We supply dealers and repair shops that look after large motorcycles, quads and personal watercraft. They want a sealed 12 V AGM starter battery that drops into the existing tray and never needs water.

1. Volume: 200,000 a year.
2. It must fit the tray and hold-down of its case size: 165 mm long, 125 mm wide and 175 mm high, each within 2 mm. The hold-down presses on the top with 300 N.
3. Mass: 11 kg at most.
4. Starting: at least 340 A for 30 s at -18 °C, with 7.2 V or more left. Capacity: at least 25 Ah.
5. The vehicle's cables end in M6 lugs up to 15 mm wide. Both connections are at the front corners, negative on the left, with bolt centres 132 mm apart. A lug may come on from the top or the front. Bolts are tightened to 3.5 N m.
6. It may lie on its side without leaking. When overcharged it must release gas before the inside reaches 0.45 bar, then close again. A spark outside must not reach the gas inside.
7. One person lifts it in and out by something built in, good for 180 N, that stows within the outline.
8. Factory cost: 45 euros at most. Tooling is part of that, so avoid near-identical tools.
9. The maker moulds plastics and rubber, casts metal and punches strip. It cannot punch and weld through a moulded wall.
10. The maker stocks no lead, lead paste or glass mat. Its first sets will be dry, in materials that it does stock, to prove fit and assembly. The same sizes must then serve for working batteries in battery-grade materials.

The designer's answer:

## What the starter and the tray demand

1. **Six cells, sized for current.** A lead-acid cell gives about 2.1 V, so six in series give 12.6 V. I limit cold cranking to 0.3 A per cm² of positive plate. At 340 A that asks for 1,133 cm² in each cell. I size the metal paths for 380 A, to leave a margin.

2. **Two sets of materials, one set of sizes.** The parts list is for the dry sets: zinc for the castings, copper for the grids, quartz sand for the paste and felt for the mats. These store no charge and must not be filled with acid. Currents, capacity and mass below are for lead alloy, lead paste and glass mat in the same shapes.

## Six cells in one row

3. **A row, not two rows of three.** Cells lie at 26.2 mm pitch along the 165 mm length, with plates 112 mm wide and 132 mm high. Two rows of three would leave plates about 52 mm wide. The same area would then take 11 positives a cell, or 66 positive grids to punch and paste where the row needs 30. The cost aim decides for the row.

4. **Five positives between six negatives.** Their area is 5 x 2 x 11.2 x 13.2 = 1,478 cm², or 0.23 A/cm² at 340 A. Four positives give 1,183 cm², only 4% over the need. Six positives of the same thickness, with seven negatives and 14 squeezed mats, need about 26.3 mm where the cell's foot has 22.3 mm.

5. **Paste.** The positives of a cell hold about 86 cm³. At half porosity that is about 400 g of lead dioxide, or 90 Ah in theory. If a third of it works, the cell gives 30 Ah.

## Keeping the mats squeezed in a drafted cell

6. **The plate group takes the cell's taper.** The container needs 0.5° of draft, so each cell is 2.3 mm longer at the plates' tops than at their feet. Evenly thick positives would leave the mats only 8% of squeeze at the top. The positives are therefore pasted 1.2 mm thick at the foot and 1.6 mm at the top, and the plates fan out with the walls. The 1.2 mm mats are squeezed by 24% at the foot and 22% at the top.

7. **Thick end walls.** Partitions tie the long walls, which are 3 mm thick. No partition ties the end walls, so they get 4.5 mm, which makes them about 3.4 times as stiff as 3 mm. The step to the glued rim thins them to 2.9 mm there.

## Taking 380 A over the partitions

8. **Bridges over the top.** The maker cannot weld through a partition. One casting joins a cell's positive lugs to the next cell's negative lugs, with an arch over the partition, 1.5 mm clear on top and about 1 mm at each side. Its crown is 15.3 x 6 = 92 mm². Bridges alternate rear and front, so six cells bring both posts out in front.

9. **Cranked end lugs.** The outer negative plates lean outward with the walls. A straight lug there would lie flush with the end of the bridge. Bending it 1.3 mm inward puts 1.2 mm of metal outside it. These grids come from the same die as all the others and are bent afterwards, which saves a die.

10. **Solid posts.** Each post is 10.5 mm across, or 87 mm². It rises into a bushing in the lid, where its tip is melted into a cup 13 mm across and 4 mm deep.

## Closing six cells with one pour

11. **An epoxy groove, not a hot-plate weld.** A plastic weld cannot seal round the metal arches. In the upturned lid, a groove and five troughs hold epoxy at one level. Rim and partitions dip 5.5 mm into it, and the arches are potted too. The lid's skirt stands on the container's shoulder, which sets the bond line on top at 0.5 mm; outside the rim 0.3 mm is left.

## Two cable directions, one terminal

12. **Both corners use the same casting.** Block, tongue and bushing are one piece, so one die serves both sides. A loose M6 block nut slides in from the left and can lie upright or turned to the front. The lid's edge drops 1.5 mm before each block so that a front lug lies flat. The tongue is 15 x 5 = 75 mm², or 5.1 A/mm² at 380 A. A keyed foot and a plastic peg, both moulded in, take the bolt's torque. Three rings on the bushing lengthen the acid's way out.

## Letting gas out and keeping flame out

13. **A rubber cap on each cell.** A 7.3 mm bore stretches 9.6% over an 8 mm neck. With soft rubber of 1.5 MPa, the opening pressure is about 1.5 x 0.096 x 0.9 / 4 = 0.032 MPa, or 0.32 bar.

14. **A porous disc over each cap.** The 14 mm disc is pressed into a 13.8 mm seat, so gas can leave only through its pores. It stops the cap 0.8 mm above rest. The top plate holds the discs in and carries a 2 x 1 mm duct to a notch at each end.

## Lifting

15. **Webbing, not a rigid handle.** A strap of 8 x 1.5 mm tucks behind the raised deck, inside the outline. Its sewn T ends are 11 mm long and bear on both sides of a 4 mm slot. At 200 N, a tenth over the need, each end carries 100 N / 12 mm² = 8.3 MPa.

## How the pieces are made

- Container, lid and top plate: injection moulded ABS. The lid is moulded round the terminals, with a slide for each strap eye.
- Terminals: die-cast, with slides for the pocket, cross holes and rings.
- Grids: punched by one die from strip, 0.9 mm for positives and 0.65 mm for negatives; paste is pressed in and cured.
- Separators: folded round the negative plates.
- Bridges and posts: cast on to the lugs, with draft; the posts in two cavities of one die.
- Valve caps: compression moulded EPDM, parted at the rim so that no flash lies in the bore.
- Label: die-cut polyester film.
- Bought: webbing, M6 block nuts, porous discs, and two M6 x 12 bolts packed loose.

## Order of assembly

1. Paste and cure the grids, fold a mat round each negative plate, and stack the groups.
2. Squeeze each group and push it into its cell until it stands 25 mm proud.
3. Cast on bridges and posts, then push the groups home.
4. Thread the strap through the lid, sew its ends and pull them back.
5. Meter epoxy into the upturned lid, set the upturned container into it, and cure.
6. Melt the post tips inside a steel ring that shields the well. Leak-test each cell, then pour epoxy 3.5 mm deep over the welds.
7. For working batteries, fill with 1.4 litres of acid and give the first charge.
8. Fit caps and discs, weld on the top plate, then add label and nuts.

## Check against the brief

- Volume: processes suit 200,000 a year; line rates to be tested.
- Size: met when new, 165 x 125 x 175.1 mm over the label. Missed after warm service: with both end walls bulged, the length at mid-height is about 163.5 + 2 x 3 = 169.5 mm, where 167 is allowed.
- Hold-down, 300 N: to be tested.
- Mass, 11 kg at most: not shown; 9.9 kg was my estimate. At half porosity, grids and castings weigh about 3.1 kg, the pastes 2.4 + 2.2 kg, the acid 1.8 kg and the container 0.6 kg. That is 10.1 kg before lid, mats and epoxy. The full sum, with the thicker end walls, must be worked out before release.
- Cranking and capacity: to be tested. I estimate 30 Ah, before thicker end walls take some of the paste.
- Cable positions: met, 132 mm between bolts, top or front; a front lug 15 mm wide must lead up or sideways. Torque: to be tested.
- Leaks, loss of water over the battery's life, venting below 0.45 bar and flame: to be tested.
- Lifting, 180 N: stowing within the outline is met; the stitching, the lid's strap eyes and its glued joint are to be tested.
- Cost, 45 euros at most: not costed; materials, labour and tooling must be priced before release. Near-identical tools: avoided for terminals and posts, to be tested for the grids. One die serves both terminals. Both posts are cast on to the same battery, so they are two cavities of one die. The grids differ only in thickness, so one die punches both. Its clearance of 0.05 mm a side is 0.05 / 0.9 = 5.6% of the positive strip and 0.05 / 0.65 = 7.7% of the negative, both within the usual 5 to 10%; it has to be tried on both strips.
- Maker's limits: met; no wall is punched and welded through.
- Dry sets: stocked materials, met; proof of assembly, missed at the post weld, which can be tried in zinc but proved only in lead.

Weak spots, which stay open:

- The end walls will bulge, by an estimated 3 mm after warm service. Where the wall bulges most, the end cells may then keep only about 2% of squeeze, and none in the worst case. The end walls must be thickened towards the cells until length and squeeze both hold, and all six cells must share the loss of paste, since the weakest sets the capacity. The thickness has to be worked out, then tried on a warm container under pressure.
- An M6 x 12 bolt through 4.6 mm of lug and washer first catches only 3.6 mm of thread; the torque test must include this case.
- The strap is stowed by hand, which the costing must include.
- The dry sets cannot prove the post weld. That needs samples in lead, and the buyer must be asked whether these may complete the proof. Their posts are zinc, as the bridges are, so that the weld can at least be tried; brass melts far above the zinc terminals. The straps are also cast only 1.5 mm above the felt, which hot zinc may scorch; to be tested.

To the buyer: the model below still has the thinner end walls. They hold up release, since a swollen battery may jam in its tray. They must be changed before the dry sets are made, since these have to prove the working battery's sizes.

design.py (build123d, millimetres) builds the pieces and their assembly, and ends with product, the parts list, where each made piece names the folder of its shop programs. Its other words: bodies: what moves as one, the first standing still; joins: how the copies of a body hold; joints: a tree, each at 0 in the pose drawn; order: each copy with the way it comes from, and how far; show: about six seconds of the product at work; slack: loose by nature, but captive; in_place: wound, tied or threaded where it sits; carries: the load of its use; yearly: how many are made in a year; spec: the ratings, loads, sizes and flows of such a product; tools: tool points with their payload; fills: oil, gas, sand, potting or vacuum in a vessel, not drawn.

FILE: design.py
"""Sealed 12 V 30 Ah AGM starter battery: six cells in a row, terminals at the front corners."""
from functools import cache
from math import copysign, hypot, radians, tan

from build123d import *


LEAD = "zinc"
STRIP = "copper"
PASTE = "quartz sand"
MAT = "felt"

LENGTH, WIDTH, HEIGHT, CORNER = 165, 125, 175, 3
DRAFT, DIE_DRAFT, CORE_DRAFT = 0.5, 1, 2
WALL, EDGE_R, POCKET_R, ROOT_R, LEAD_IN = 2.5, 0.8, 1, 0.5, 0.5
PLAY = 0.15  # a side

# Container, and the lid's groove that its rim is glued into
BODY_L, BODY_W, FLOOR = 164.8, 124.8, 3
CEILING, RIM_L, RIM_W, RIM_R, SKIRT_H = 158, 162, 122, 2, 8
GROOVE_H, LIP, BOND_TOP, BOND_OUT, BOND_IN, FREEBOARD = 7, 1.2, 0.5, 0.3, 0.7, 1
RIM, SHOULDER = CEILING - BOND_TOP, CEILING - SKIRT_H
CELLS, PITCH, PARTITION, CELL_W, CELL_R = 6, 26.2, 1.2, 119, 2
CELL_L = PITCH - PARTITION
CELL_X = [(i - (CELLS - 1) / 2) * PITCH for i in range(CELLS)]

# Plates and mats
POSITIVES, POS_T, NEG_T, MAT_T, MAT_LAP, MAT_OVER = 5, 1.2, 0.9, 1.2, 2, 5
PLATE_W, PLATE_H, FRAME, TOP_BAR, LUG_W, LUG_H, LUG_Y = 112, 132, 2, 4, 20, 10, 28
POS_GRID_T, NEG_GRID_T, COLUMNS, ROWS, WIRE = 0.9, 0.65, 8, 11, 1.5
MESH_W, MESH_H = (PLATE_W - 2 * FRAME + WIRE) / COLUMNS, (PLATE_H - FRAME - TOP_BAR + WIRE) / ROWS
MESH_Z = (FRAME + PLATE_H - TOP_BAR) / 2
GRID_OUTLINE = [(-PLATE_W / 2, 0), (PLATE_W / 2, 0), (PLATE_W / 2, PLATE_H), (LUG_Y + LUG_W / 2, PLATE_H),
                (LUG_Y + LUG_W / 2, PLATE_H + LUG_H), (LUG_Y - LUG_W / 2, PLATE_H + LUG_H),
                (LUG_Y - LUG_W / 2, PLATE_H), (-PLATE_W / 2, PLATE_H)]
CRANK, CRANK_Z, CRANK_H, CRANK_R = 1.3, PLATE_H + 3.2, 2.5, 2.5  # in the lugs of the outer negative plates
CRANK_LOSS = hypot(CRANK, CRANK_H) - CRANK_H
PLATE_Z = FLOOR + MAT_T + NEG_T / 2
# A group fills its drafted cell, and its positives thicken upward, so that the mats are squeezed evenly, by 22 to 24%;
POS_TOP_T = 1.6
STACK = CELL_L - 2 * (RIM - PLATE_Z) * tan(radians(DRAFT))
MAT_GAP = (STACK - POSITIVES * POS_T) / (POSITIVES + 1) / 2 - NEG_T / 2
PLATE_PITCH = POS_T + NEG_T + 2 * MAT_GAP
POS_X = [(i - (POSITIVES - 1) / 2) * PLATE_PITCH for i in range(POSITIVES)]
NEG_X = [(i - POSITIVES / 2) * PLATE_PITCH for i in range(POSITIVES + 1)]

# Straps, bridges and posts
STRAP_L, STRAP_W, STRAP_T, LUG_IN = 22.6, 23, 5.5, 3.5
STRAP_Z = PLATE_Z + PLATE_H + LUG_H - LUG_IN
LUG_SIDE = [(-1) ** i for i in range(CELLS)]  # a cell's positive lugs: 1 at the rear, -1 in front
BRIDGES = [(x + PITCH / 2, side * LUG_Y) for x, side in zip(CELL_X[:-1], LUG_SIDE)]
ARCH_W, ARCH_T, ARCH_R, ARCH_CLEAR, TROUGH_GAP = 16, 6, 3, 1.5, 1
ARCH_L, ARCH_TOP = PITCH - STRAP_L + 2 * ARCH_T, RIM + ARCH_CLEAR + ARCH_T
POST_D, POST_BEVEL, POST_STRAP_L = 10.5, 1, 24

# Lid
DECK_X, DECK_FRONT, DECK_REAR, DECK_R, DECK_REAR_R = 80, -39, 55.5, 2.5, 3.5
SLOT_X, BAR_X, EYE_X, EYE_FRONT, EYE_REAR, CHANNEL_REAR = 68, 72, 78, 15, 25.5, 30
SIGN_X, SIGN_Y, SIGN_D, SIGN_L, SIGN_W, SIGN_DEPTH = 44, -51, 9, 7.5, 1.6, 1
DECK_H, BAR_T, BAR_R, EYE_WALL, SILL = 14, 4, 2.5, 1.5, 1.5
RIB, LAND, WELL_W, NICHE, REBATE_L, REBATE_H = 1.8, 1, 21, 4, 40, 1.5
LEDGE = HEIGHT - DECK_H

# Top plate and label
COVER_X, COVER_FRONT, COVER_STEP, COVER_NECK_X, COVER_REAR, COVER_R = 77.5, -37.5, 13, 66, 25.5, 1.5
VENT_Y, VENT_W, VENT_DEPTH = 5, 3, 1.5
LABEL_L, LABEL_W, LABEL_T, LABEL_R, LABEL_Y = 151, 36, 0.1, 2.5, -15
COVER_T, DUCT_W, DUCT_H = 2.8, 2, 1
COVER_Z = HEIGHT - COVER_T

# Valves and flame arrestors
NECK_D, NECK_BORE = 8, 5
CAP_BORE, CAP_WALL, CAP_CROWN, CAP_GRIP, CAP_LIFT = 7.3, 0.9, 1.5, 5, 0.8  # 40 Shore A: opens at about 0.3 bar
DISC_D, DISC_T, DISC_PRESS = 14, 2.5, 0.2
DISC_Z = COVER_Z - LEAD_IN - DISC_T
NECK_H = DISC_Z - CAP_LIFT - CAP_CROWN - LEDGE  # the disc stops its cap from lifting off, and the top plate the disc
VALVES = [(x, VENT_Y) for x in CELL_X]

# Terminals: top and front each take a cable lug M6, the pocket a block nut M6, upright or turned to the front
TERMINAL_X, BLOCK_Y, BLOCK_L, BLOCK_W, BLOCK_R = 66, -54, 20, 15.5, 1.2
BOLT_HOLE, BOLT_X, TONGUE_W, SEAM_W, SEAM_H, SEAT_BACK = 6.4, -3.5, 15, 1.2, 0.3, 3
SEAT, TONGUE_T, NUT_ROOM, SEAL_COVER = 1, 5, 10.3, 3.5
FOOT_L, FOOT_W, FOOT_H, FOOT_Y, KEY_D, KEY_Z = 11, 5, 7, 1, 3.5, -3
BUSH_D, BUSH_H, BUSH_FLARE, RINGS, RING_D, RING_ROOT, RING_TIP, RING_PITCH = 14.5, 10, 3, 3, 16.5, 1.8, 1.2, 3
COLLAR_D, COLLAR_H, CUP_D, CUP_H, BOSS_D = 16, 7.5, 13, 4, 20.5
CORE_L = BLOCK_L / 2 - BOLT_X - NUT_ROOM / 2 - 2 * WALL
CORE_X = BLOCK_L / 2 - WALL - CORE_L / 2
NUT_AF, NUT_T, NUT_CHAMFER, THREAD = 10, 9, 0.5, 6
SEAT_Z = LEDGE - SEAT
BLOCK_H = HEIGHT - SEAT_Z
NUT_ROOM_Z = BLOCK_H - WALL - NUT_ROOM / 2
WELL_Y = COVER_FRONT + LAND + WELL_W / 2
POST_Y = WELL_Y - BLOCK_Y  # from the block to the post
POSTS = [(-TERMINAL_X, WELL_Y), (TERMINAL_X, WELL_Y)]

# Carry strap
WEB_W, WEB_T, WEB_X, WEB_REAR_X, WEB_Y, CHANNEL_Y = 8, 1.5, 81.2, 80.8, 56.5, 28.9
WEB_R, WEB_REAR_R, TWIST_R = 3.5, 4.5, 2
TEE_L, TEE_PLIES = 11, 3
TEE_Y, TEE_Z = (EYE_FRONT + EYE_REAR - EYE_WALL) / 2, LEDGE + SILL + WEB_W / 2

BASE = (Align.CENTER, Align.CENTER, Align.MIN)


def level(z):
    return Plane.XY.offset(z)


def slope(height, angle=DRAFT):
    return height * tan(radians(angle))


def fanned(x):
    """Where a plate stands in its cell: the nearer to a wall, the more of the wall's draft it takes."""
    return Pos(x, 0, PLATE_Z) * Rot(Y=DRAFT * x / NEG_X[-1])


def both_sides(points):
    """An outline from its right half."""
    return points + [(-x, y) for x, y in reversed(points)]


@cache
def make_container():
    """The end walls, which no partition ties, are the thickest"""
    with BuildPart() as box:
        with BuildSketch(level(SHOULDER)):
            RectangleRounded(BODY_L, BODY_W, CORNER)
        extrude(amount=-SHOULDER, taper=DRAFT)
        fillet(box.edges().group_by(Axis.Z)[0], POCKET_R)
        with BuildSketch(level(SHOULDER)):
            RectangleRounded(RIM_L, RIM_W, RIM_R)
        extrude(amount=RIM - SHOULDER, taper=DRAFT)
        with BuildSketch(level(RIM)):
            with GridLocations(PITCH, 0, CELLS, 1):
                RectangleRounded(CELL_L, CELL_W, CELL_R)
        extrude(amount=FLOOR - RIM, taper=DRAFT, mode=Mode.SUBTRACT)
        fillet(box.edges().filter_by_position(Axis.Z, FLOOR - PLAY, FLOOR + PLAY), ROOT_R)
        chamfer(box.edges().group_by(Axis.Z)[-1], LEAD_IN / 2)
    return box.part


def cover_outline():
    with BuildSketch() as outline:
        Polygon(both_sides([(COVER_X, COVER_FRONT), (COVER_X, COVER_STEP), (COVER_NECK_X, COVER_STEP),
                            (COVER_NECK_X, COVER_REAR)]), align=None)
        fillet(outline.vertices(), COVER_R)
    return outline.sketch


def strap_eyes():
    """At each end a block beside the carry strap's slot, and a sill that the strap passes over."""
    with BuildPart() as eyes:
        with Locations((BAR_X, EYE_FRONT - LAND, LEDGE)):
            Box(EYE_X - BAR_X, EYE_REAR - EYE_FRONT + LAND, DECK_H, align=Align.MIN)
        draft(eyes.faces().filter_by(Axis.Z, reverse=True), level(LEDGE), DRAFT)
        fillet(eyes.edges().group_by(Axis.Z)[-1].sort_by(Axis.Y)[-1], BAR_R)
        with BuildSketch(level(LEDGE)):
            with Locations(((SLOT_X + BAR_X) / 2, EYE_REAR - EYE_WALL / 2)):
                Rectangle(BAR_X - SLOT_X + 2 * LAND, EYE_WALL)
        extrude(amount=SILL, taper=DRAFT)
        mirror(about=Plane.YZ)
    return eyes.part


def eye_window():
    """Runs through the block and on into the deck, so that the strap's end bears on both sides of the slot"""
    length, width, height = LENGTH - SLOT_X, EYE_REAR - EYE_FRONT - EYE_WALL, DECK_H - BAR_T
    with BuildPart() as window:
        with Locations((SLOT_X - NICHE, EYE_FRONT, LEDGE)):
            Box(length, width, height, align=Align.MIN)
        sides = window.faces().filter_by(Axis.X, reverse=True).sort_by(Axis.Z)[1:]
        draft(sides, Plane.YZ.offset(SLOT_X - NICHE), -DRAFT)
    return window.part


def troughs(wall=0):
    """A pocket in the lid round each bridge's arch."""
    with BuildSketch() as plan:
        with Locations(BRIDGES):
            RectangleRounded(ARCH_L + 2 * (TROUGH_GAP + wall), ARCH_W + 2 * (TROUGH_GAP + wall), POCKET_R + wall)
    return plan.sketch


def cell_roofs(wall=0):
    """What the glue groove and the troughs leave of the lid over each cell."""
    with BuildSketch() as plan:
        with GridLocations(PITCH, 0, CELLS, 1):
            RectangleRounded(CELL_L - 2 * (BOND_IN + wall), CELL_W - 2 * (BOND_IN + wall), CELL_R - wall)
        add(troughs(wall), mode=Mode.SUBTRACT)
    return plan.sketch


def valve_well():
    """The filling hole, the room round its neck, and over it the flame arrestor's seat"""
    top, seat, neck = LEDGE + NECK_H, (DISC_D - DISC_PRESS) / 2, NECK_D / 2
    with BuildPart() as room:
        with BuildSketch(Plane.XZ):
            Polygon((0, CEILING), (NECK_BORE / 2 - slope(top - CEILING), CEILING), (NECK_BORE / 2, top),
                    (neck - LEAD_IN, top), (neck, top - 2 * LEAD_IN), (neck + slope(NECK_H), LEDGE),
                    (seat - LAND - slope(DISC_Z - LEDGE), LEDGE), (seat - LAND, DISC_Z), (seat, DISC_Z),
                    (seat, COVER_Z - LEAD_IN), (seat + LEAD_IN / 2, COVER_Z), (0, COVER_Z), align=None)
        revolve()
    return room.part


@cache
def make_lid():
    with BuildPart() as lid:
        # Ledge, and the skirt that stands on the container's shoulder
        with BuildSketch(level(CEILING)) as ledge:
            RectangleRounded(LENGTH, WIDTH, CORNER)
        extrude(amount=LEDGE - CEILING, taper=DRAFT)
        fillet(lid.edges().group_by(Axis.Z)[-1], EDGE_R)
        extrude(ledge.sketch, -SKIRT_H, taper=DRAFT)
        with BuildSketch(level(SHOULDER)):
            RectangleRounded(RIM_L + 2 * BOND_OUT, RIM_W + 2 * BOND_OUT, RIM_R)
        extrude(amount=SKIRT_H, taper=DRAFT, mode=Mode.SUBTRACT)
        # Raised deck
        with BuildSketch(level(LEDGE)) as deck:
            Polygon(both_sides([(DECK_X, DECK_FRONT), (DECK_X, EYE_FRONT), (SLOT_X, EYE_FRONT), (SLOT_X, CHANNEL_REAR),
                                (DECK_X, CHANNEL_REAR), (DECK_X, DECK_REAR)]), align=None)
            for x, y, radius in ((DECK_X, DECK_REAR, DECK_REAR_R), (DECK_X, CHANNEL_REAR, DECK_R), (DECK_X, DECK_FRONT, DECK_R),
                                 (DECK_X, EYE_FRONT, POCKET_R), (SLOT_X, EYE_FRONT, ROOT_R), (SLOT_X, CHANNEL_REAR, POCKET_R)):
                fillet(deck.vertices().filter_by(lambda v: abs(abs(v.X) - x) + abs(v.Y - y) < PLAY), radius)
        extrude(amount=DECK_H, taper=DRAFT)
        fillet(lid.edges().group_by(Axis.Z)[-1], EDGE_R)
        add(strap_eyes())
        add([eye_window(), eye_window().mirror(Plane.YZ)], mode=Mode.SUBTRACT)
        # Recess of the top plate and its tabs
        with BuildSketch(level(COVER_Z)):
            offset(cover_outline(), PLAY)
            with Locations([(x, COVER_FRONT) for x, y in POSTS]):
                Rectangle(TONGUE_W + 2 * PLAY, 2 * WALL)
        extrude(amount=COVER_T, mode=Mode.SUBTRACT)
        # Under it the deck is cored out between ribs, post wells, valve towers and the floor of the gas duct
        with BuildSketch(level(COVER_Z)):
            offset(cover_outline(), -LAND)
            with GridLocations(PITCH, 0, CELLS - 2, 1):
                Rectangle(RIB, WIDTH, mode=Mode.SUBTRACT)
            with Locations((0, WELL_Y + (WELL_W + RIB) / 2)):
                Rectangle(LENGTH, RIB, mode=Mode.SUBTRACT)
            with Locations(POSTS):
                Rectangle(WELL_W + 2 * RIB, WELL_W + 2 * RIB, mode=Mode.SUBTRACT)
            with Locations((0, VENT_Y)):
                Rectangle(LENGTH, DUCT_W + RIB, mode=Mode.SUBTRACT)
                with GridLocations(2 * (SLOT_X - NICHE), 0, 2, 1):
                    Rectangle(2 * WALL, WIDTH, align=(Align.CENTER, Align.MIN), mode=Mode.SUBTRACT)
            with Locations(VALVES):
                Circle(DISC_D / 2 + RIB, mode=Mode.SUBTRACT)
            with Locations(POSTS):
                RectangleRounded(WELL_W, WELL_W, POCKET_R)
        extrude(amount=LEDGE - COVER_Z, taper=DRAFT, mode=Mode.SUBTRACT)
        with Locations(VALVES):
            add(valve_well(), mode=Mode.SUBTRACT)
        # A lip hangs into each cell; between lips and skirt runs the glue groove. Bosses hold the bushings
        with BuildSketch(level(CEILING)) as lips:
            add(cell_roofs())
            add(cell_roofs(LIP), mode=Mode.SUBTRACT)
        extrude(amount=-GROOVE_H, taper=DRAFT)
        with BuildSketch(level(CEILING)):
            with Locations(POSTS):
                Circle(BOSS_D / 2)
            with Locations((CELL_X[0], WELL_Y), (CELL_X[-1], WELL_Y)):
                Rectangle(CELL_L - 2 * BOND_IN - LIP, POST_D)
        extrude(amount=SEAT_Z - BUSH_H - CEILING, taper=DRAFT)
        # The troughs rise into the deck, whose rear is hollow between the lips
        with BuildSketch(level(CEILING)):
            add(troughs(LIP))
        extrude(amount=ARCH_TOP + ARCH_CLEAR + RIB - CEILING, taper=DRAFT)
        with BuildSketch(level(CEILING)):
            add(troughs())
        extrude(amount=ARCH_TOP + ARCH_CLEAR - CEILING, taper=DRAFT, mode=Mode.SUBTRACT)
        with BuildSketch(level(CEILING)):
            with Locations((0, (CHANNEL_REAR + DECK_REAR) / 2)):
                Rectangle(2 * (DECK_X - WALL - LIP / 2), DECK_REAR - CHANNEL_REAR - 2 * WALL)
            with Locations((0, COVER_REAR + WALL)):
                Rectangle(2 * (SLOT_X - WALL), 2 * WALL, align=(Align.CENTER, Align.MIN))
            add(lips.sketch_local, mode=Mode.SUBTRACT)
        extrude(amount=HEIGHT - WALL - CEILING, taper=DRAFT, mode=Mode.SUBTRACT)
        # The terminals are moulded in: a socket round each foot and a peg in each block take the bolts' torque
        with BuildSketch(level(CEILING)):
            with Locations([(x + BOLT_X, BLOCK_Y + FOOT_Y) for x, y in POSTS]):
                RectangleRounded(FOOT_L + 2 * WALL, FOOT_W + 2 * WALL, POCKET_R)
            add(cell_roofs(LIP / 2), mode=Mode.INTERSECT)
        extrude(amount=SEAT_Z - FOOT_H - WALL - CEILING, taper=DRAFT)
        with Locations([(x + CORE_X, BLOCK_Y, SEAT_Z) for x, y in POSTS]):
            Box(CORE_L + LAND, NUT_ROOM + LAND, BLOCK_H - WALL, align=BASE)
        with Locations([(x, BLOCK_Y, SEAT_Z) for x, y in POSTS]):
            add(make_terminal(), mode=Mode.SUBTRACT)
            with Locations((0, POST_Y)):
                Cylinder(CUP_D / 2, 2 * BUSH_H, mode=Mode.SUBTRACT)
        # A recess behind each block
        with BuildSketch(level(SEAT_Z)):
            with Locations([(x, BLOCK_Y + (BLOCK_W + SEAT_BACK - ROOT_R) / 2) for x, y in POSTS]):
                RectangleRounded(BLOCK_L, SEAT_BACK + ROOT_R, BLOCK_R)
        extrude(amount=SEAT, mode=Mode.SUBTRACT)
        # The edge before each block is lowered, so that a lug 15 wide lies flat on its front
        with BuildSketch(level(LEDGE)):
            with Locations([(x, BLOCK_Y - BLOCK_W / 2 + slope(SEAT, DIE_DRAFT)) for x, y in POSTS]):
                Rectangle(REBATE_L, WALL, align=(Align.CENTER, Align.MAX))
        extrude(amount=-REBATE_H, taper=DIE_DRAFT, mode=Mode.SUBTRACT)
        # Polarity signs, minus on the left
        with BuildSketch(level(LEDGE)):
            with Locations((-SIGN_X, SIGN_Y), (SIGN_X, SIGN_Y)):
                Circle(SIGN_D / 2)
                Rectangle(SIGN_L, SIGN_W, mode=Mode.SUBTRACT)
            with Locations((SIGN_X, SIGN_Y)):
                Rectangle(SIGN_W, SIGN_L, mode=Mode.SUBTRACT)
        extrude(amount=-SIGN_DEPTH, mode=Mode.SUBTRACT)
    return lid.part


def make_lid_seal():
    """Epoxy in the upturned lid's groove and troughs; rim, partitions and arches dip into it"""
    with BuildPart() as seal:
        with BuildSketch(level(CEILING - GROOVE_H + FREEBOARD)):
            RectangleRounded(LENGTH - LIP, WIDTH - LIP, CORNER)
            add(cell_roofs(LIP / 2), mode=Mode.SUBTRACT)
        extrude(amount=HEIGHT - SHOULDER)
        add([make_lid(), make_container()], mode=Mode.SUBTRACT)
        with Locations([(x, y, STRAP_Z) for x, y in BRIDGES]):
            add(make_bridge(), mode=Mode.SUBTRACT)
    return seal.solids().sort_by(Axis.Z)[0]


def make_top_plate():
    tab = COVER_FRONT - DECK_FRONT - PLAY
    with BuildPart() as plate:
        with BuildSketch():
            add(cover_outline())
            with Locations([(x, COVER_FRONT) for x, y in POSTS]):
                Rectangle(TONGUE_W, 2 * tab)
            with Locations((-COVER_X, VENT_Y), (COVER_X, VENT_Y)):
                Rectangle(2 * VENT_DEPTH, VENT_W, mode=Mode.SUBTRACT)
        extrude(amount=COVER_T)
        # A duct leads the gas from the flame arrestors to both notches
        with Locations((0, VENT_Y)):
            Box(2 * COVER_X, DUCT_W, DUCT_H, align=BASE, mode=Mode.SUBTRACT)
    return plate.part


def make_label():
    with BuildPart() as label:
        with BuildSketch():
            RectangleRounded(LABEL_L, LABEL_W, LABEL_R)
        extrude(amount=LABEL_T)
    return label.part


def nut_pocket(reach=BLOCK_L):
    """Open to the left; its end stops the nut under the hole, and its walls keep the nut from turning."""
    mouth = NUT_ROOM + 2 * slope(reach, DIE_DRAFT)
    with BuildPart() as room:
        with BuildSketch(Plane.YZ.offset(BOLT_X + NUT_ROOM / 2 - reach)):
            with Locations((0, NUT_ROOM_Z)):
                RectangleRounded(mouth, mouth, ROOT_R + slope(reach, DIE_DRAFT))
        extrude(amount=reach, taper=DIE_DRAFT)
    return room.part


def terminal_block():
    with BuildPart() as block:
        with BuildSketch():
            RectangleRounded(BLOCK_L, BLOCK_W, BLOCK_R)
        extrude(amount=BLOCK_H, taper=DIE_DRAFT)
        fillet(block.edges().group_by(Axis.Z)[-1], EDGE_R)
    return block.part


def bushing():
    """The rings lock it in the lid and lengthen the acid's way; the collar lifts the weld off the plastic"""
    with BuildPart() as sleeve:
        with BuildSketch(Plane.XZ):
            Polygon((0, -BUSH_H), (BUSH_D / 2, -BUSH_H), (BUSH_D / 2, 0), (COLLAR_D / 2, 0),
                    (COLLAR_D / 2 - slope(COLLAR_H, DIE_DRAFT), COLLAR_H), (0, COLLAR_H), align=None)
            with Locations((0, -BUSH_H / 2)), GridLocations(0, RING_PITCH, 1, RINGS):
                Polygon((BUSH_D / 2, -RING_ROOT / 2), (RING_D / 2, -RING_TIP / 2), (RING_D / 2, RING_TIP / 2),
                        (BUSH_D / 2, RING_ROOT / 2), align=None)
        revolve()
    return sleeve.part


def bushing_bore():
    """Flared to find the post; the cup at its top holds the weld's pool"""
    bore, floor = POST_D / 2 + PLAY, COLLAR_H - CUP_H
    with BuildPart() as room:
        with BuildSketch(Plane.XZ):
            Polygon((0, -BUSH_H), (bore + slope(BUSH_H + floor, BUSH_FLARE), -BUSH_H), (bore, floor),
                    (CUP_D / 2 - slope(CUP_H, CORE_DRAFT), floor), (CUP_D / 2, COLLAR_H), (0, COLLAR_H), align=None)
        revolve()
    return room.part


@cache
def make_terminal():
    """Block, tongue and bushing in one casting."""
    with BuildPart() as terminal:
        add(terminal_block())
        # The tongue to the post, with its seam
        with BuildSketch():
            Rectangle(TONGUE_W, POST_Y, align=(Align.CENTER, Align.MIN))
        extrude(amount=TONGUE_T, taper=DIE_DRAFT)
        with BuildSketch(Plane.XZ):
            Polygon((-SEAM_W / 2, TONGUE_T), (SEAM_W / 2, TONGUE_T), (0, TONGUE_T + SEAM_H), align=None)
        extrude(amount=-POST_Y)
        with Locations((0, POST_Y)):
            add(bushing())
            add(bushing_bore(), mode=Mode.SUBTRACT)
        add(nut_pocket(), mode=Mode.SUBTRACT)
        # A foot, with a hole that the lid's plastic keys through; the heavy end is cored
        with BuildSketch():
            with Locations((BOLT_X, FOOT_Y)):
                RectangleRounded(FOOT_L, FOOT_W, POCKET_R)
        extrude(amount=-FOOT_H, taper=DIE_DRAFT)
        with Locations(Plane.XZ), Locations((BOLT_X, KEY_Z)):
            Hole(KEY_D / 2, FOOT_W)
        with BuildSketch():
            with Locations((CORE_X, 0)):
                RectangleRounded(CORE_L, NUT_ROOM, POCKET_R)
        extrude(amount=BLOCK_H - 2 * WALL, taper=CORE_DRAFT, mode=Mode.SUBTRACT)
        fillet(terminal.edges(Select.LAST).group_by(Axis.Z)[-1], ROOT_R)
        with Locations((BOLT_X, 0, BLOCK_H)):
            Hole(BOLT_HOLE / 2, 2 * WALL)
        with Locations(Plane.XZ.offset(BLOCK_W / 2)), Locations((BOLT_X, NUT_ROOM_Z)):  # the front hole
            Hole(BOLT_HOLE / 2, 2 * WALL)
    return terminal.part


def make_nut():
    with BuildPart() as nut:
        Box(NUT_AF, NUT_AF, NUT_T, align=BASE)
        chamfer(nut.edges().filter_by(Axis.Z, reverse=True), NUT_CHAMFER)
        Hole(THREAD / 2)
    return nut.part


def make_post_seal():
    """Epoxy over the post's weld"""
    top = COLLAR_H + SEAL_COVER
    inset = slope(COVER_Z - SEAT_Z - top)
    with BuildPart() as seal:
        with BuildSketch(level(top)):
            with Locations((0, POST_Y)):
                RectangleRounded(WELL_W - 2 * inset, WELL_W - 2 * inset, POCKET_R - inset)
        extrude(amount=SEAT - top, taper=DRAFT)
        add(make_terminal(), mode=Mode.SUBTRACT)
        with Locations((0, POST_Y)):
            Cylinder(BUSH_D / 2, COLLAR_H, align=BASE, mode=Mode.SUBTRACT)
    return seal.part


def make_valve_cap():
    """Stretched over its neck; gas pushes the skirt open, and it springs shut again"""
    with BuildPart() as cap:
        Cylinder(CAP_BORE / 2 + CAP_WALL, CAP_GRIP + CAP_CROWN, align=BASE)
        fillet(cap.edges().sort_by(Axis.Z)[-1], EDGE_R)
        Cylinder(CAP_BORE / 2, CAP_GRIP, align=BASE, mode=Mode.SUBTRACT)
        chamfer(cap.edges().group_by(Axis.Z)[0].sort_by(SortBy.RADIUS)[0], LEAD_IN / 2)
    return cap.part


def make_flame_arrestor():
    """A porous disc, pressed into its seat over a valve, so that the only way for gas or flame is through its pores"""
    with BuildPart() as disc:
        Cylinder(DISC_D / 2, DISC_T, align=BASE)
    return disc.part


@cache
def grid(thickness):
    """A punched mesh with a heavier top bar and a lug"""
    with BuildPart() as mesh:
        with BuildSketch(Plane.YZ):
            Polygon(GRID_OUTLINE, align=None)
            with Locations((0, MESH_Z)), GridLocations(MESH_W, MESH_H, COLUMNS, ROWS):
                Rectangle(MESH_W - WIRE, MESH_H - WIRE, mode=Mode.SUBTRACT)
        extrude(amount=thickness / 2, both=True)
    return mesh.part


def end_grid(way):
    """An outer negative grid: its lug is cranked inward, so that the strap closes round it"""
    with BuildPart() as mesh:
        add(grid(NEG_GRID_T))
        split(bisect_by=level(PLATE_H), keep=Keep.BOTTOM)
        with BuildSketch(Plane.XZ.offset(-LUG_Y)):
            with BuildLine():
                FilletPolyline((0, PLATE_H), (0, CRANK_Z), (way * CRANK, CRANK_Z + CRANK_H),
                               (way * CRANK, PLATE_H + LUG_H - CRANK_LOSS), radius=CRANK_R)
            trace(line_width=NEG_GRID_T)
        extrude(amount=LUG_W / 2, both=True)
    return mesh.part


def paste(foot, top, grid_thickness):
    """The active mass fills the mesh and covers it on both sides"""
    with BuildPart() as mass:
        with BuildSketch(Plane.XZ):
            Polygon(both_sides([(foot / 2, 0), (top / 2, PLATE_H)]), align=None)
        extrude(amount=PLATE_W / 2, both=True)
        add(grid(grid_thickness), mode=Mode.SUBTRACT)
    return mass.part


def make_positive_grid():
    return grid(POS_GRID_T)


def make_negative_grid():
    return grid(NEG_GRID_T)


def make_left_end_grid():
    return end_grid(1)


def make_right_end_grid():
    return end_grid(-1)


def make_positive_paste():
    return paste(POS_T, POS_TOP_T, POS_GRID_T)


def make_negative_paste():
    return paste(NEG_T, NEG_T, NEG_GRID_T)


def make_separator():
    """Folded under a negative plate; drawn at its free thickness, into the positives and the walls that squeeze it"""
    with BuildPart() as mat:
        with BuildSketch(Plane.XZ):
            for width, mode in ((NEG_T + 2 * MAT_T, Mode.ADD), (NEG_T, Mode.SUBTRACT)):
                Circle(width / 2, mode=mode)
                Rectangle(width, PLATE_H + MAT_OVER, align=(Align.CENTER, Align.MIN), mode=mode)
        extrude(amount=PLATE_W / 2 + MAT_LAP, both=True)
    return mat.part


def cranked(x):
    """Where a lug's end stands off its plate."""
    return Pos(-copysign(CRANK, x), 0, -CRANK_LOSS) if x in (NEG_X[0], NEG_X[-1]) else Pos()


def lugs(positive=None, negative=None):
    """The lug ends that a strap is cast on to; each polarity is given by the middle of its cell."""
    with BuildPart() as ends:
        for middle, places, thickness in ((positive, POS_X, POS_GRID_T), (negative, NEG_X, NEG_GRID_T)):
            if middle is not None:
                with Locations([Pos(middle, 0, -STRAP_Z) * fanned(x) * cranked(x) for x in places]):
                    Box(thickness, LUG_W, PLATE_H + LUG_H, align=BASE)
        split(bisect_by=Plane.XY)
    return ends.part


def bridge_slot():
    """The room under an arch, for the partition and the epoxy round its edge."""
    height, half = ARCH_TOP - ARCH_T - STRAP_Z, (PITCH - STRAP_L) / 2
    with BuildPart() as room:
        with BuildSketch(Plane.XZ) as section:
            Polygon(both_sides([(half, 0), (half - slope(height, DIE_DRAFT), height)]), align=None)
            fillet(section.vertices().group_by(Axis.Y)[-1], POCKET_R)
        extrude(amount=STRAP_W / 2 + WALL, both=True)
    return room.part


@cache
def make_bridge():
    """One cell's positive strap and the next cell's negative strap, joined by an arch over the partition.

    The straps' ends cover the outer lugs, and clear the walls by 1"""
    with BuildPart() as bar:
        with BuildSketch():
            Rectangle(ARCH_L, ARCH_W)
        extrude(amount=ARCH_TOP - STRAP_Z, taper=DIE_DRAFT)
        fillet(bar.edges().group_by(Axis.Z)[-1].filter_by(Axis.Y), ARCH_R)
        with BuildSketch():
            RectangleRounded(PITCH + STRAP_L, STRAP_W, POCKET_R)
        extrude(amount=STRAP_T, taper=DIE_DRAFT)
        fillet(bar.faces().filter_by(Axis.Z).sort_by(Axis.Z)[1].inner_wires()[0].edges(), ROOT_R)
        add([bridge_slot(), lugs(-PITCH / 2, PITCH / 2)], mode=Mode.SUBTRACT)
    return bar.part


def post(lug_ends, side, burnt):
    """An end cell's strap with its solid post. As cast it stands proud of the bushing; burnt down, it fills the cup"""
    height = SEAT_Z + COLLAR_H - CUP_H - STRAP_Z - STRAP_T
    stock = CUP_H * (CUP_D / POST_D) ** 2
    with BuildPart() as bar:
        with BuildSketch():
            RectangleRounded(POST_STRAP_L, STRAP_W, POCKET_R)
        extrude(amount=STRAP_T, taper=DIE_DRAFT)
        with Locations((side * (TERMINAL_X - CELL_X[-1]), WELL_Y + LUG_Y, STRAP_T)):
            Cone(POST_D / 2 + slope(height, DIE_DRAFT), POST_D / 2, height, align=BASE)
            fillet(bar.edges(Select.LAST).filter_by(GeomType.CIRCLE).sort_by(Axis.Z)[0], ROOT_R)
            with Locations((0, 0, height)):
                if burnt:
                    Cone(CUP_D / 2 - slope(CUP_H, CORE_DRAFT), CUP_D / 2, CUP_H, align=BASE)
                else:
                    Cone(POST_D / 2, POST_D / 2 - slope(stock, DIE_DRAFT), stock, align=BASE)
                    chamfer(bar.edges().sort_by(Axis.Z)[-1], POST_BEVEL)
        add(lug_ends, mode=Mode.SUBTRACT)
    return bar.part


def make_positive_post(burnt=True):
    return post(lugs(positive=0), 1, burnt)


def make_negative_post(burnt=True):
    return post(lugs(negative=0), -1, burnt)


def make_carry_strap():
    """Webbing on edge, stowed round the rear of the deck; the origin lies between its two ends."""
    slot = (SLOT_X + BAR_X) / 2
    path = both_sides([(slot, 0), (slot, CHANNEL_Y - TEE_Y), (WEB_X, CHANNEL_Y - TEE_Y), (WEB_REAR_X, WEB_Y - TEE_Y)])
    with BuildPart() as web:
        with BuildSketch(level(-WEB_W / 2)):
            with BuildLine():
                FilletPolyline(path, radius=[TWIST_R, WEB_R, WEB_REAR_R, WEB_REAR_R, WEB_R, TWIST_R])
                offset(amount=WEB_T / 2, side=Side.BOTH)
            make_face()
        extrude(amount=WEB_W)
        # Each end is folded to a T and bar-tacked; it lies across the slot, under the bar and the deck
        with BuildSketch(Plane.YZ.offset(-slot), Plane.YZ.offset(slot)):
            RectangleRounded(TEE_PLIES * WEB_T, WEB_W, WEB_T / 2)
        extrude(amount=TEE_L / 2, both=True)
    return web.part


def plates(places, polarity):
    """The places of all plates of one polarity, turned so that their lugs lie under their strap."""
    return [Pos(X=x) * Rot(Z=0 if polarity == side else 180) * fanned(dx) for x, side in zip(CELL_X, LUG_SIDE) for dx in places]


if __name__ == "__main__":
    positive_grid, positive_paste, separator = make_positive_grid(), make_positive_paste(), make_separator()
    negative_grid, negative_paste = make_negative_grid(), make_negative_paste()
    left_end_grid, right_end_grid = make_left_end_grid(), make_right_end_grid()
    terminal, seal, nut = make_terminal(), make_post_seal(), make_nut()
    bridge, cap, arrestor = make_bridge(), make_valve_cap(), make_flame_arrestor()
    assembly = Compound(children=[
        Location() * make_container(),  # Container-1
        Location() * make_lid(),  # Lid-1
        Location() * make_lid_seal(),  # Lid seal-1
        Pos(Z=COVER_Z) * make_top_plate(),  # Top plate-1
        Pos(0, LABEL_Y, HEIGHT) * make_label(),  # Label-1
        Pos(0, TEE_Y, TEE_Z) * make_carry_strap(),  # Carry strap-1
        *[Pos(x, BLOCK_Y, SEAT_Z) * terminal for x, y in POSTS],  # Terminal
        *[Pos(x + BOLT_X, BLOCK_Y, SEAT_Z + NUT_ROOM_Z - NUT_ROOM / 2) * nut for x, y in POSTS],  # Nut
        *[Pos(x, BLOCK_Y, SEAT_Z) * seal for x, y in POSTS],  # Post seal
        *[Pos(x, y, LEDGE + NECK_H - CAP_GRIP) * cap for x, y in VALVES],  # Valve cap
        *[Pos(x, y, DISC_Z) * arrestor for x, y in VALVES],  # Flame arrestor
        *[place * positive_grid for place in plates(POS_X, 1)],  # Positive grid
        *[place * positive_paste for place in plates(POS_X, 1)],  # Positive paste
        *[place * separator for place in plates(NEG_X, -1)],  # Separator
        *[place * negative_grid for place in plates(NEG_X[1:-1], -1)],  # Negative grid
        *[place * left_end_grid for place in plates(NEG_X[:1], -1)],  # Left end grid
        *[place * right_end_grid for place in plates(NEG_X[-1:], -1)],  # Right end grid
        *[place * negative_paste for place in plates(NEG_X, -1)],  # Negative paste
        *[Pos(x, y, STRAP_Z) * bridge for x, y in BRIDGES],  # Bridge
        Pos(CELL_X[0], -LUG_Y, STRAP_Z) * make_negative_post(),  # Negative post-1
        Pos(CELL_X[-1], -LUG_Y, STRAP_Z) * make_positive_post(),  # Positive post-1
    ])


def copies(name, count, cell=0):
    return [f"{name}-{cell * count + i + 1}" for i in range(count)]


def cell_plates(kind, cell):
    """A cell's plates of one polarity, each as its grid and its paste."""
    grids = copies("Positive grid", POSITIVES, cell) if kind == "Positive" else [
        f"Left end grid-{cell + 1}", *copies("Negative grid", POSITIVES - 1, cell), f"Right end grid-{cell + 1}"]
    return list(zip(grids, copies(f"{kind} paste", len(grids), cell)))


def boxing(cell):
    """A plate group is stacked, squeezed between jaws and pushed into its cell through a funnel."""
    grids, pastes = map(list, zip(*cell_plates("Positive", cell), *cell_plates("Negative", cell)))
    steps = [{"put": grids}, {"put": pastes, "in_place": "poured"},
             {"put": copies("Separator", POSITIVES + 1, cell), "from": [0, 0, -1], "travel": RIM}]
    return [{"group": f"cell {cell + 1}", "steps": steps}, {"put": [f"@cell {cell + 1}"], "from": [0, 0, 1], "travel": RIM}]


def made(name, material, finish, **words):
    return {name: {"folder": name.lower().replace(" ", "_"), "material": material, "finish": finish, **words}}


# The circuit: negative terminal, post, cell 1, bridge 1, cell 2 ... cell 6, post, positive terminal
chain = ["Negative post-1", *copies("Bridge", CELLS - 1), "Positive post-1"]
joins = []
for kind, straps in (("Positive", chain[1:]), ("Negative", chain[:-1])):
    joins += [[strap, mesh, "overmould"] for cell, strap in enumerate(straps) for mesh, mass in cell_plates(kind, cell)]
    joins += [[mass, mesh, "overmould"] for cell in range(CELLS) for mesh, mass in cell_plates(kind, cell)]
for i, end in enumerate((chain[0], chain[-1]), 1):
    joins += [[end, f"Terminal-{i}", "weld"],  # burnt with a torch, inside a steel ring that shields the well
              ["Lid-1", f"Terminal-{i}", "overmould"], [f"Post seal-{i}", "Lid-1", "glue"],
              [f"Post seal-{i}", f"Terminal-{i}", "glue"], [f"Nut-{i}", f"Terminal-{i}", "rests"]]  # loose until bolted
joins += [["Lid seal-1", name, "glue"] for name in ("Lid-1", "Container-1", *chain[1:-1])]
joins += [[name, "Lid-1", "press"] for name in copies("Valve cap", CELLS)]
joins += [[name, "Lid-1", "press"] for name in copies("Flame arrestor", CELLS)]
joins += [["Top plate-1", "Lid-1", "weld"],  # ultrasonic; drawn as welded, without the ridge that melts
          ["Label-1", "Top plate-1", "glue"]]

BLACK, DOWN = "#161514 plastic", {"from": [0, 0, 1], "travel": 30}
LUG_FACES = [((BLOCK_Y, HEIGHT), [0, 0, 1]),  # top and front of a terminal
             ((BLOCK_Y - BLOCK_W / 2 + slope(NUT_ROOM_Z, DIE_DRAFT), SEAT_Z + NUT_ROOM_Z), [0, -1, 0])]
product = {
    "name": "AGM powersport starter battery, 12 V 30 Ah",
    "yearly": 200000,
    "pieces": {
        **made("Container", "ABS", BLACK), **made("Lid", "ABS", BLACK), **made("Top plate", "ABS", BLACK),
        **made("Label", "polyester film", BLACK), **made("Terminal", LEAD, LEAD), **made("Lid seal", "cast epoxy", BLACK),
        **made("Post seal", "cast epoxy", BLACK), **made("Valve cap", "rubber EPDM", "black rubber"),
        **made("Positive grid", STRIP, LEAD), **made("Positive paste", PASTE, "#4a2f24 plastic"),
        **made("Negative grid", STRIP, LEAD), **made("Negative paste", PASTE, "#74777b plastic"),
        **made("Left end grid", STRIP, LEAD), **made("Right end grid", STRIP, LEAD),
        **made("Separator", MAT, "white felt"), **made("Bridge", LEAD, LEAD),
        **made("Positive post", LEAD, LEAD, set=True), **made("Negative post", LEAD, LEAD, set=True),
        "Flame arrestor": {"bought": f"sintered porous PE flame arrestor disc {DISC_D} x {DISC_T}", "material": "HDPE",
                           "finish": "white plastic", "grams": 0.2},
        "Carry strap": {"bought": "PP webbing 8 x 1.5", "material": "fabric", "finish": "black fabric", "grams": 3},
        # The two bolts M6 x 12 for the cables are packed loose, and left out
        "Nut": {"bought": f"battery terminal block nut M6, {NUT_AF} x {NUT_AF} x {NUT_T}", "material": "mild steel S235",
                "finish": "zinc steel", "grams": 5,
                "threads": [{"male": False, "d": THREAD, "pitch": 1, "from": [0, 0, 0], "to": [0, 0, NUT_T]}]}},
    "bodies": {"battery": ["Container-1"], "handle": ["Carry strap-1"]},
    "joins": joins,
    "joints": [{"name": "lift", "type": "hinge", "on": "battery", "moves": "handle", "at": [0, TEE_Y, TEE_Z],
                "axis": [1, 0, 0], "range": [0, 90], "slack": True}],
    "order": [
        {"put": ["Container-1"]},
        *[step for cell in range(CELLS) for step in boxing(cell)],
        {"put": chain, **DOWN},
        {"group": "lid", "steps": [{"put": copies("Terminal", 2)}, {"put": ["Lid-1"], **DOWN},
                                   # Each end is drawn out through its window, sewn, and pulled back
                                   {"put": ["Carry strap-1"], "in_place": "threaded"}]},
        {"put": ["@lid"], **DOWN},
        {"put": ["Lid seal-1"], "in_place": "poured"},  # then the posts are burnt, and each cell is tested for leaks
        {"put": copies("Post seal", 2), "in_place": "poured"},  # then the acid is filled in, and the plates are formed
        {"put": copies("Valve cap", CELLS), **DOWN},
        {"put": copies("Flame arrestor", CELLS), **DOWN},
        {"put": ["Top plate-1"], **DOWN},
        {"put": ["Label-1"], **DOWN},
        {"put": copies("Nut", 2), "from": [-1, 0, 0], "travel": BLOCK_L}],
    "show": [{"move": {"lift": 90}, "seconds": 3}, {"move": {"lift": 0}, "seconds": 3}],
    "fills": [{"in": "Container-1", "of": "electrolyte", "litres": 1.4}],  # sulfuric acid; mats and paste have 1.49 l of pores
    "carries": [{"on": ["Lid-1", "Top plate-1"], "newtons": 300}],  # the vehicle's hold-down
    "spec": {"size": [LENGTH, WIDTH, HEIGHT], "grams": 9900, "volts": 12, "amps": 380, "ka": 1.8, "watts_lost": 1100,
             "mates": [["Nut-1", "M6"], ["Nut-2", "M6"]]
             + [[f"Terminal-{i}", "lug M6", [x + BOLT_X, *face], way] for i, (x, y) in enumerate(POSTS, 1) for face, way in LUG_FACES],
             "swap": {"pull": [0, 0, 1], "grip": "Carry strap-1", "live": False, "tools": True},
             "loads": [{"in": "Container-1", "bar": 0.39}, {"on": "Carry strap-1", "newtons": 200, "way": [0, 0, 1]}]},
}
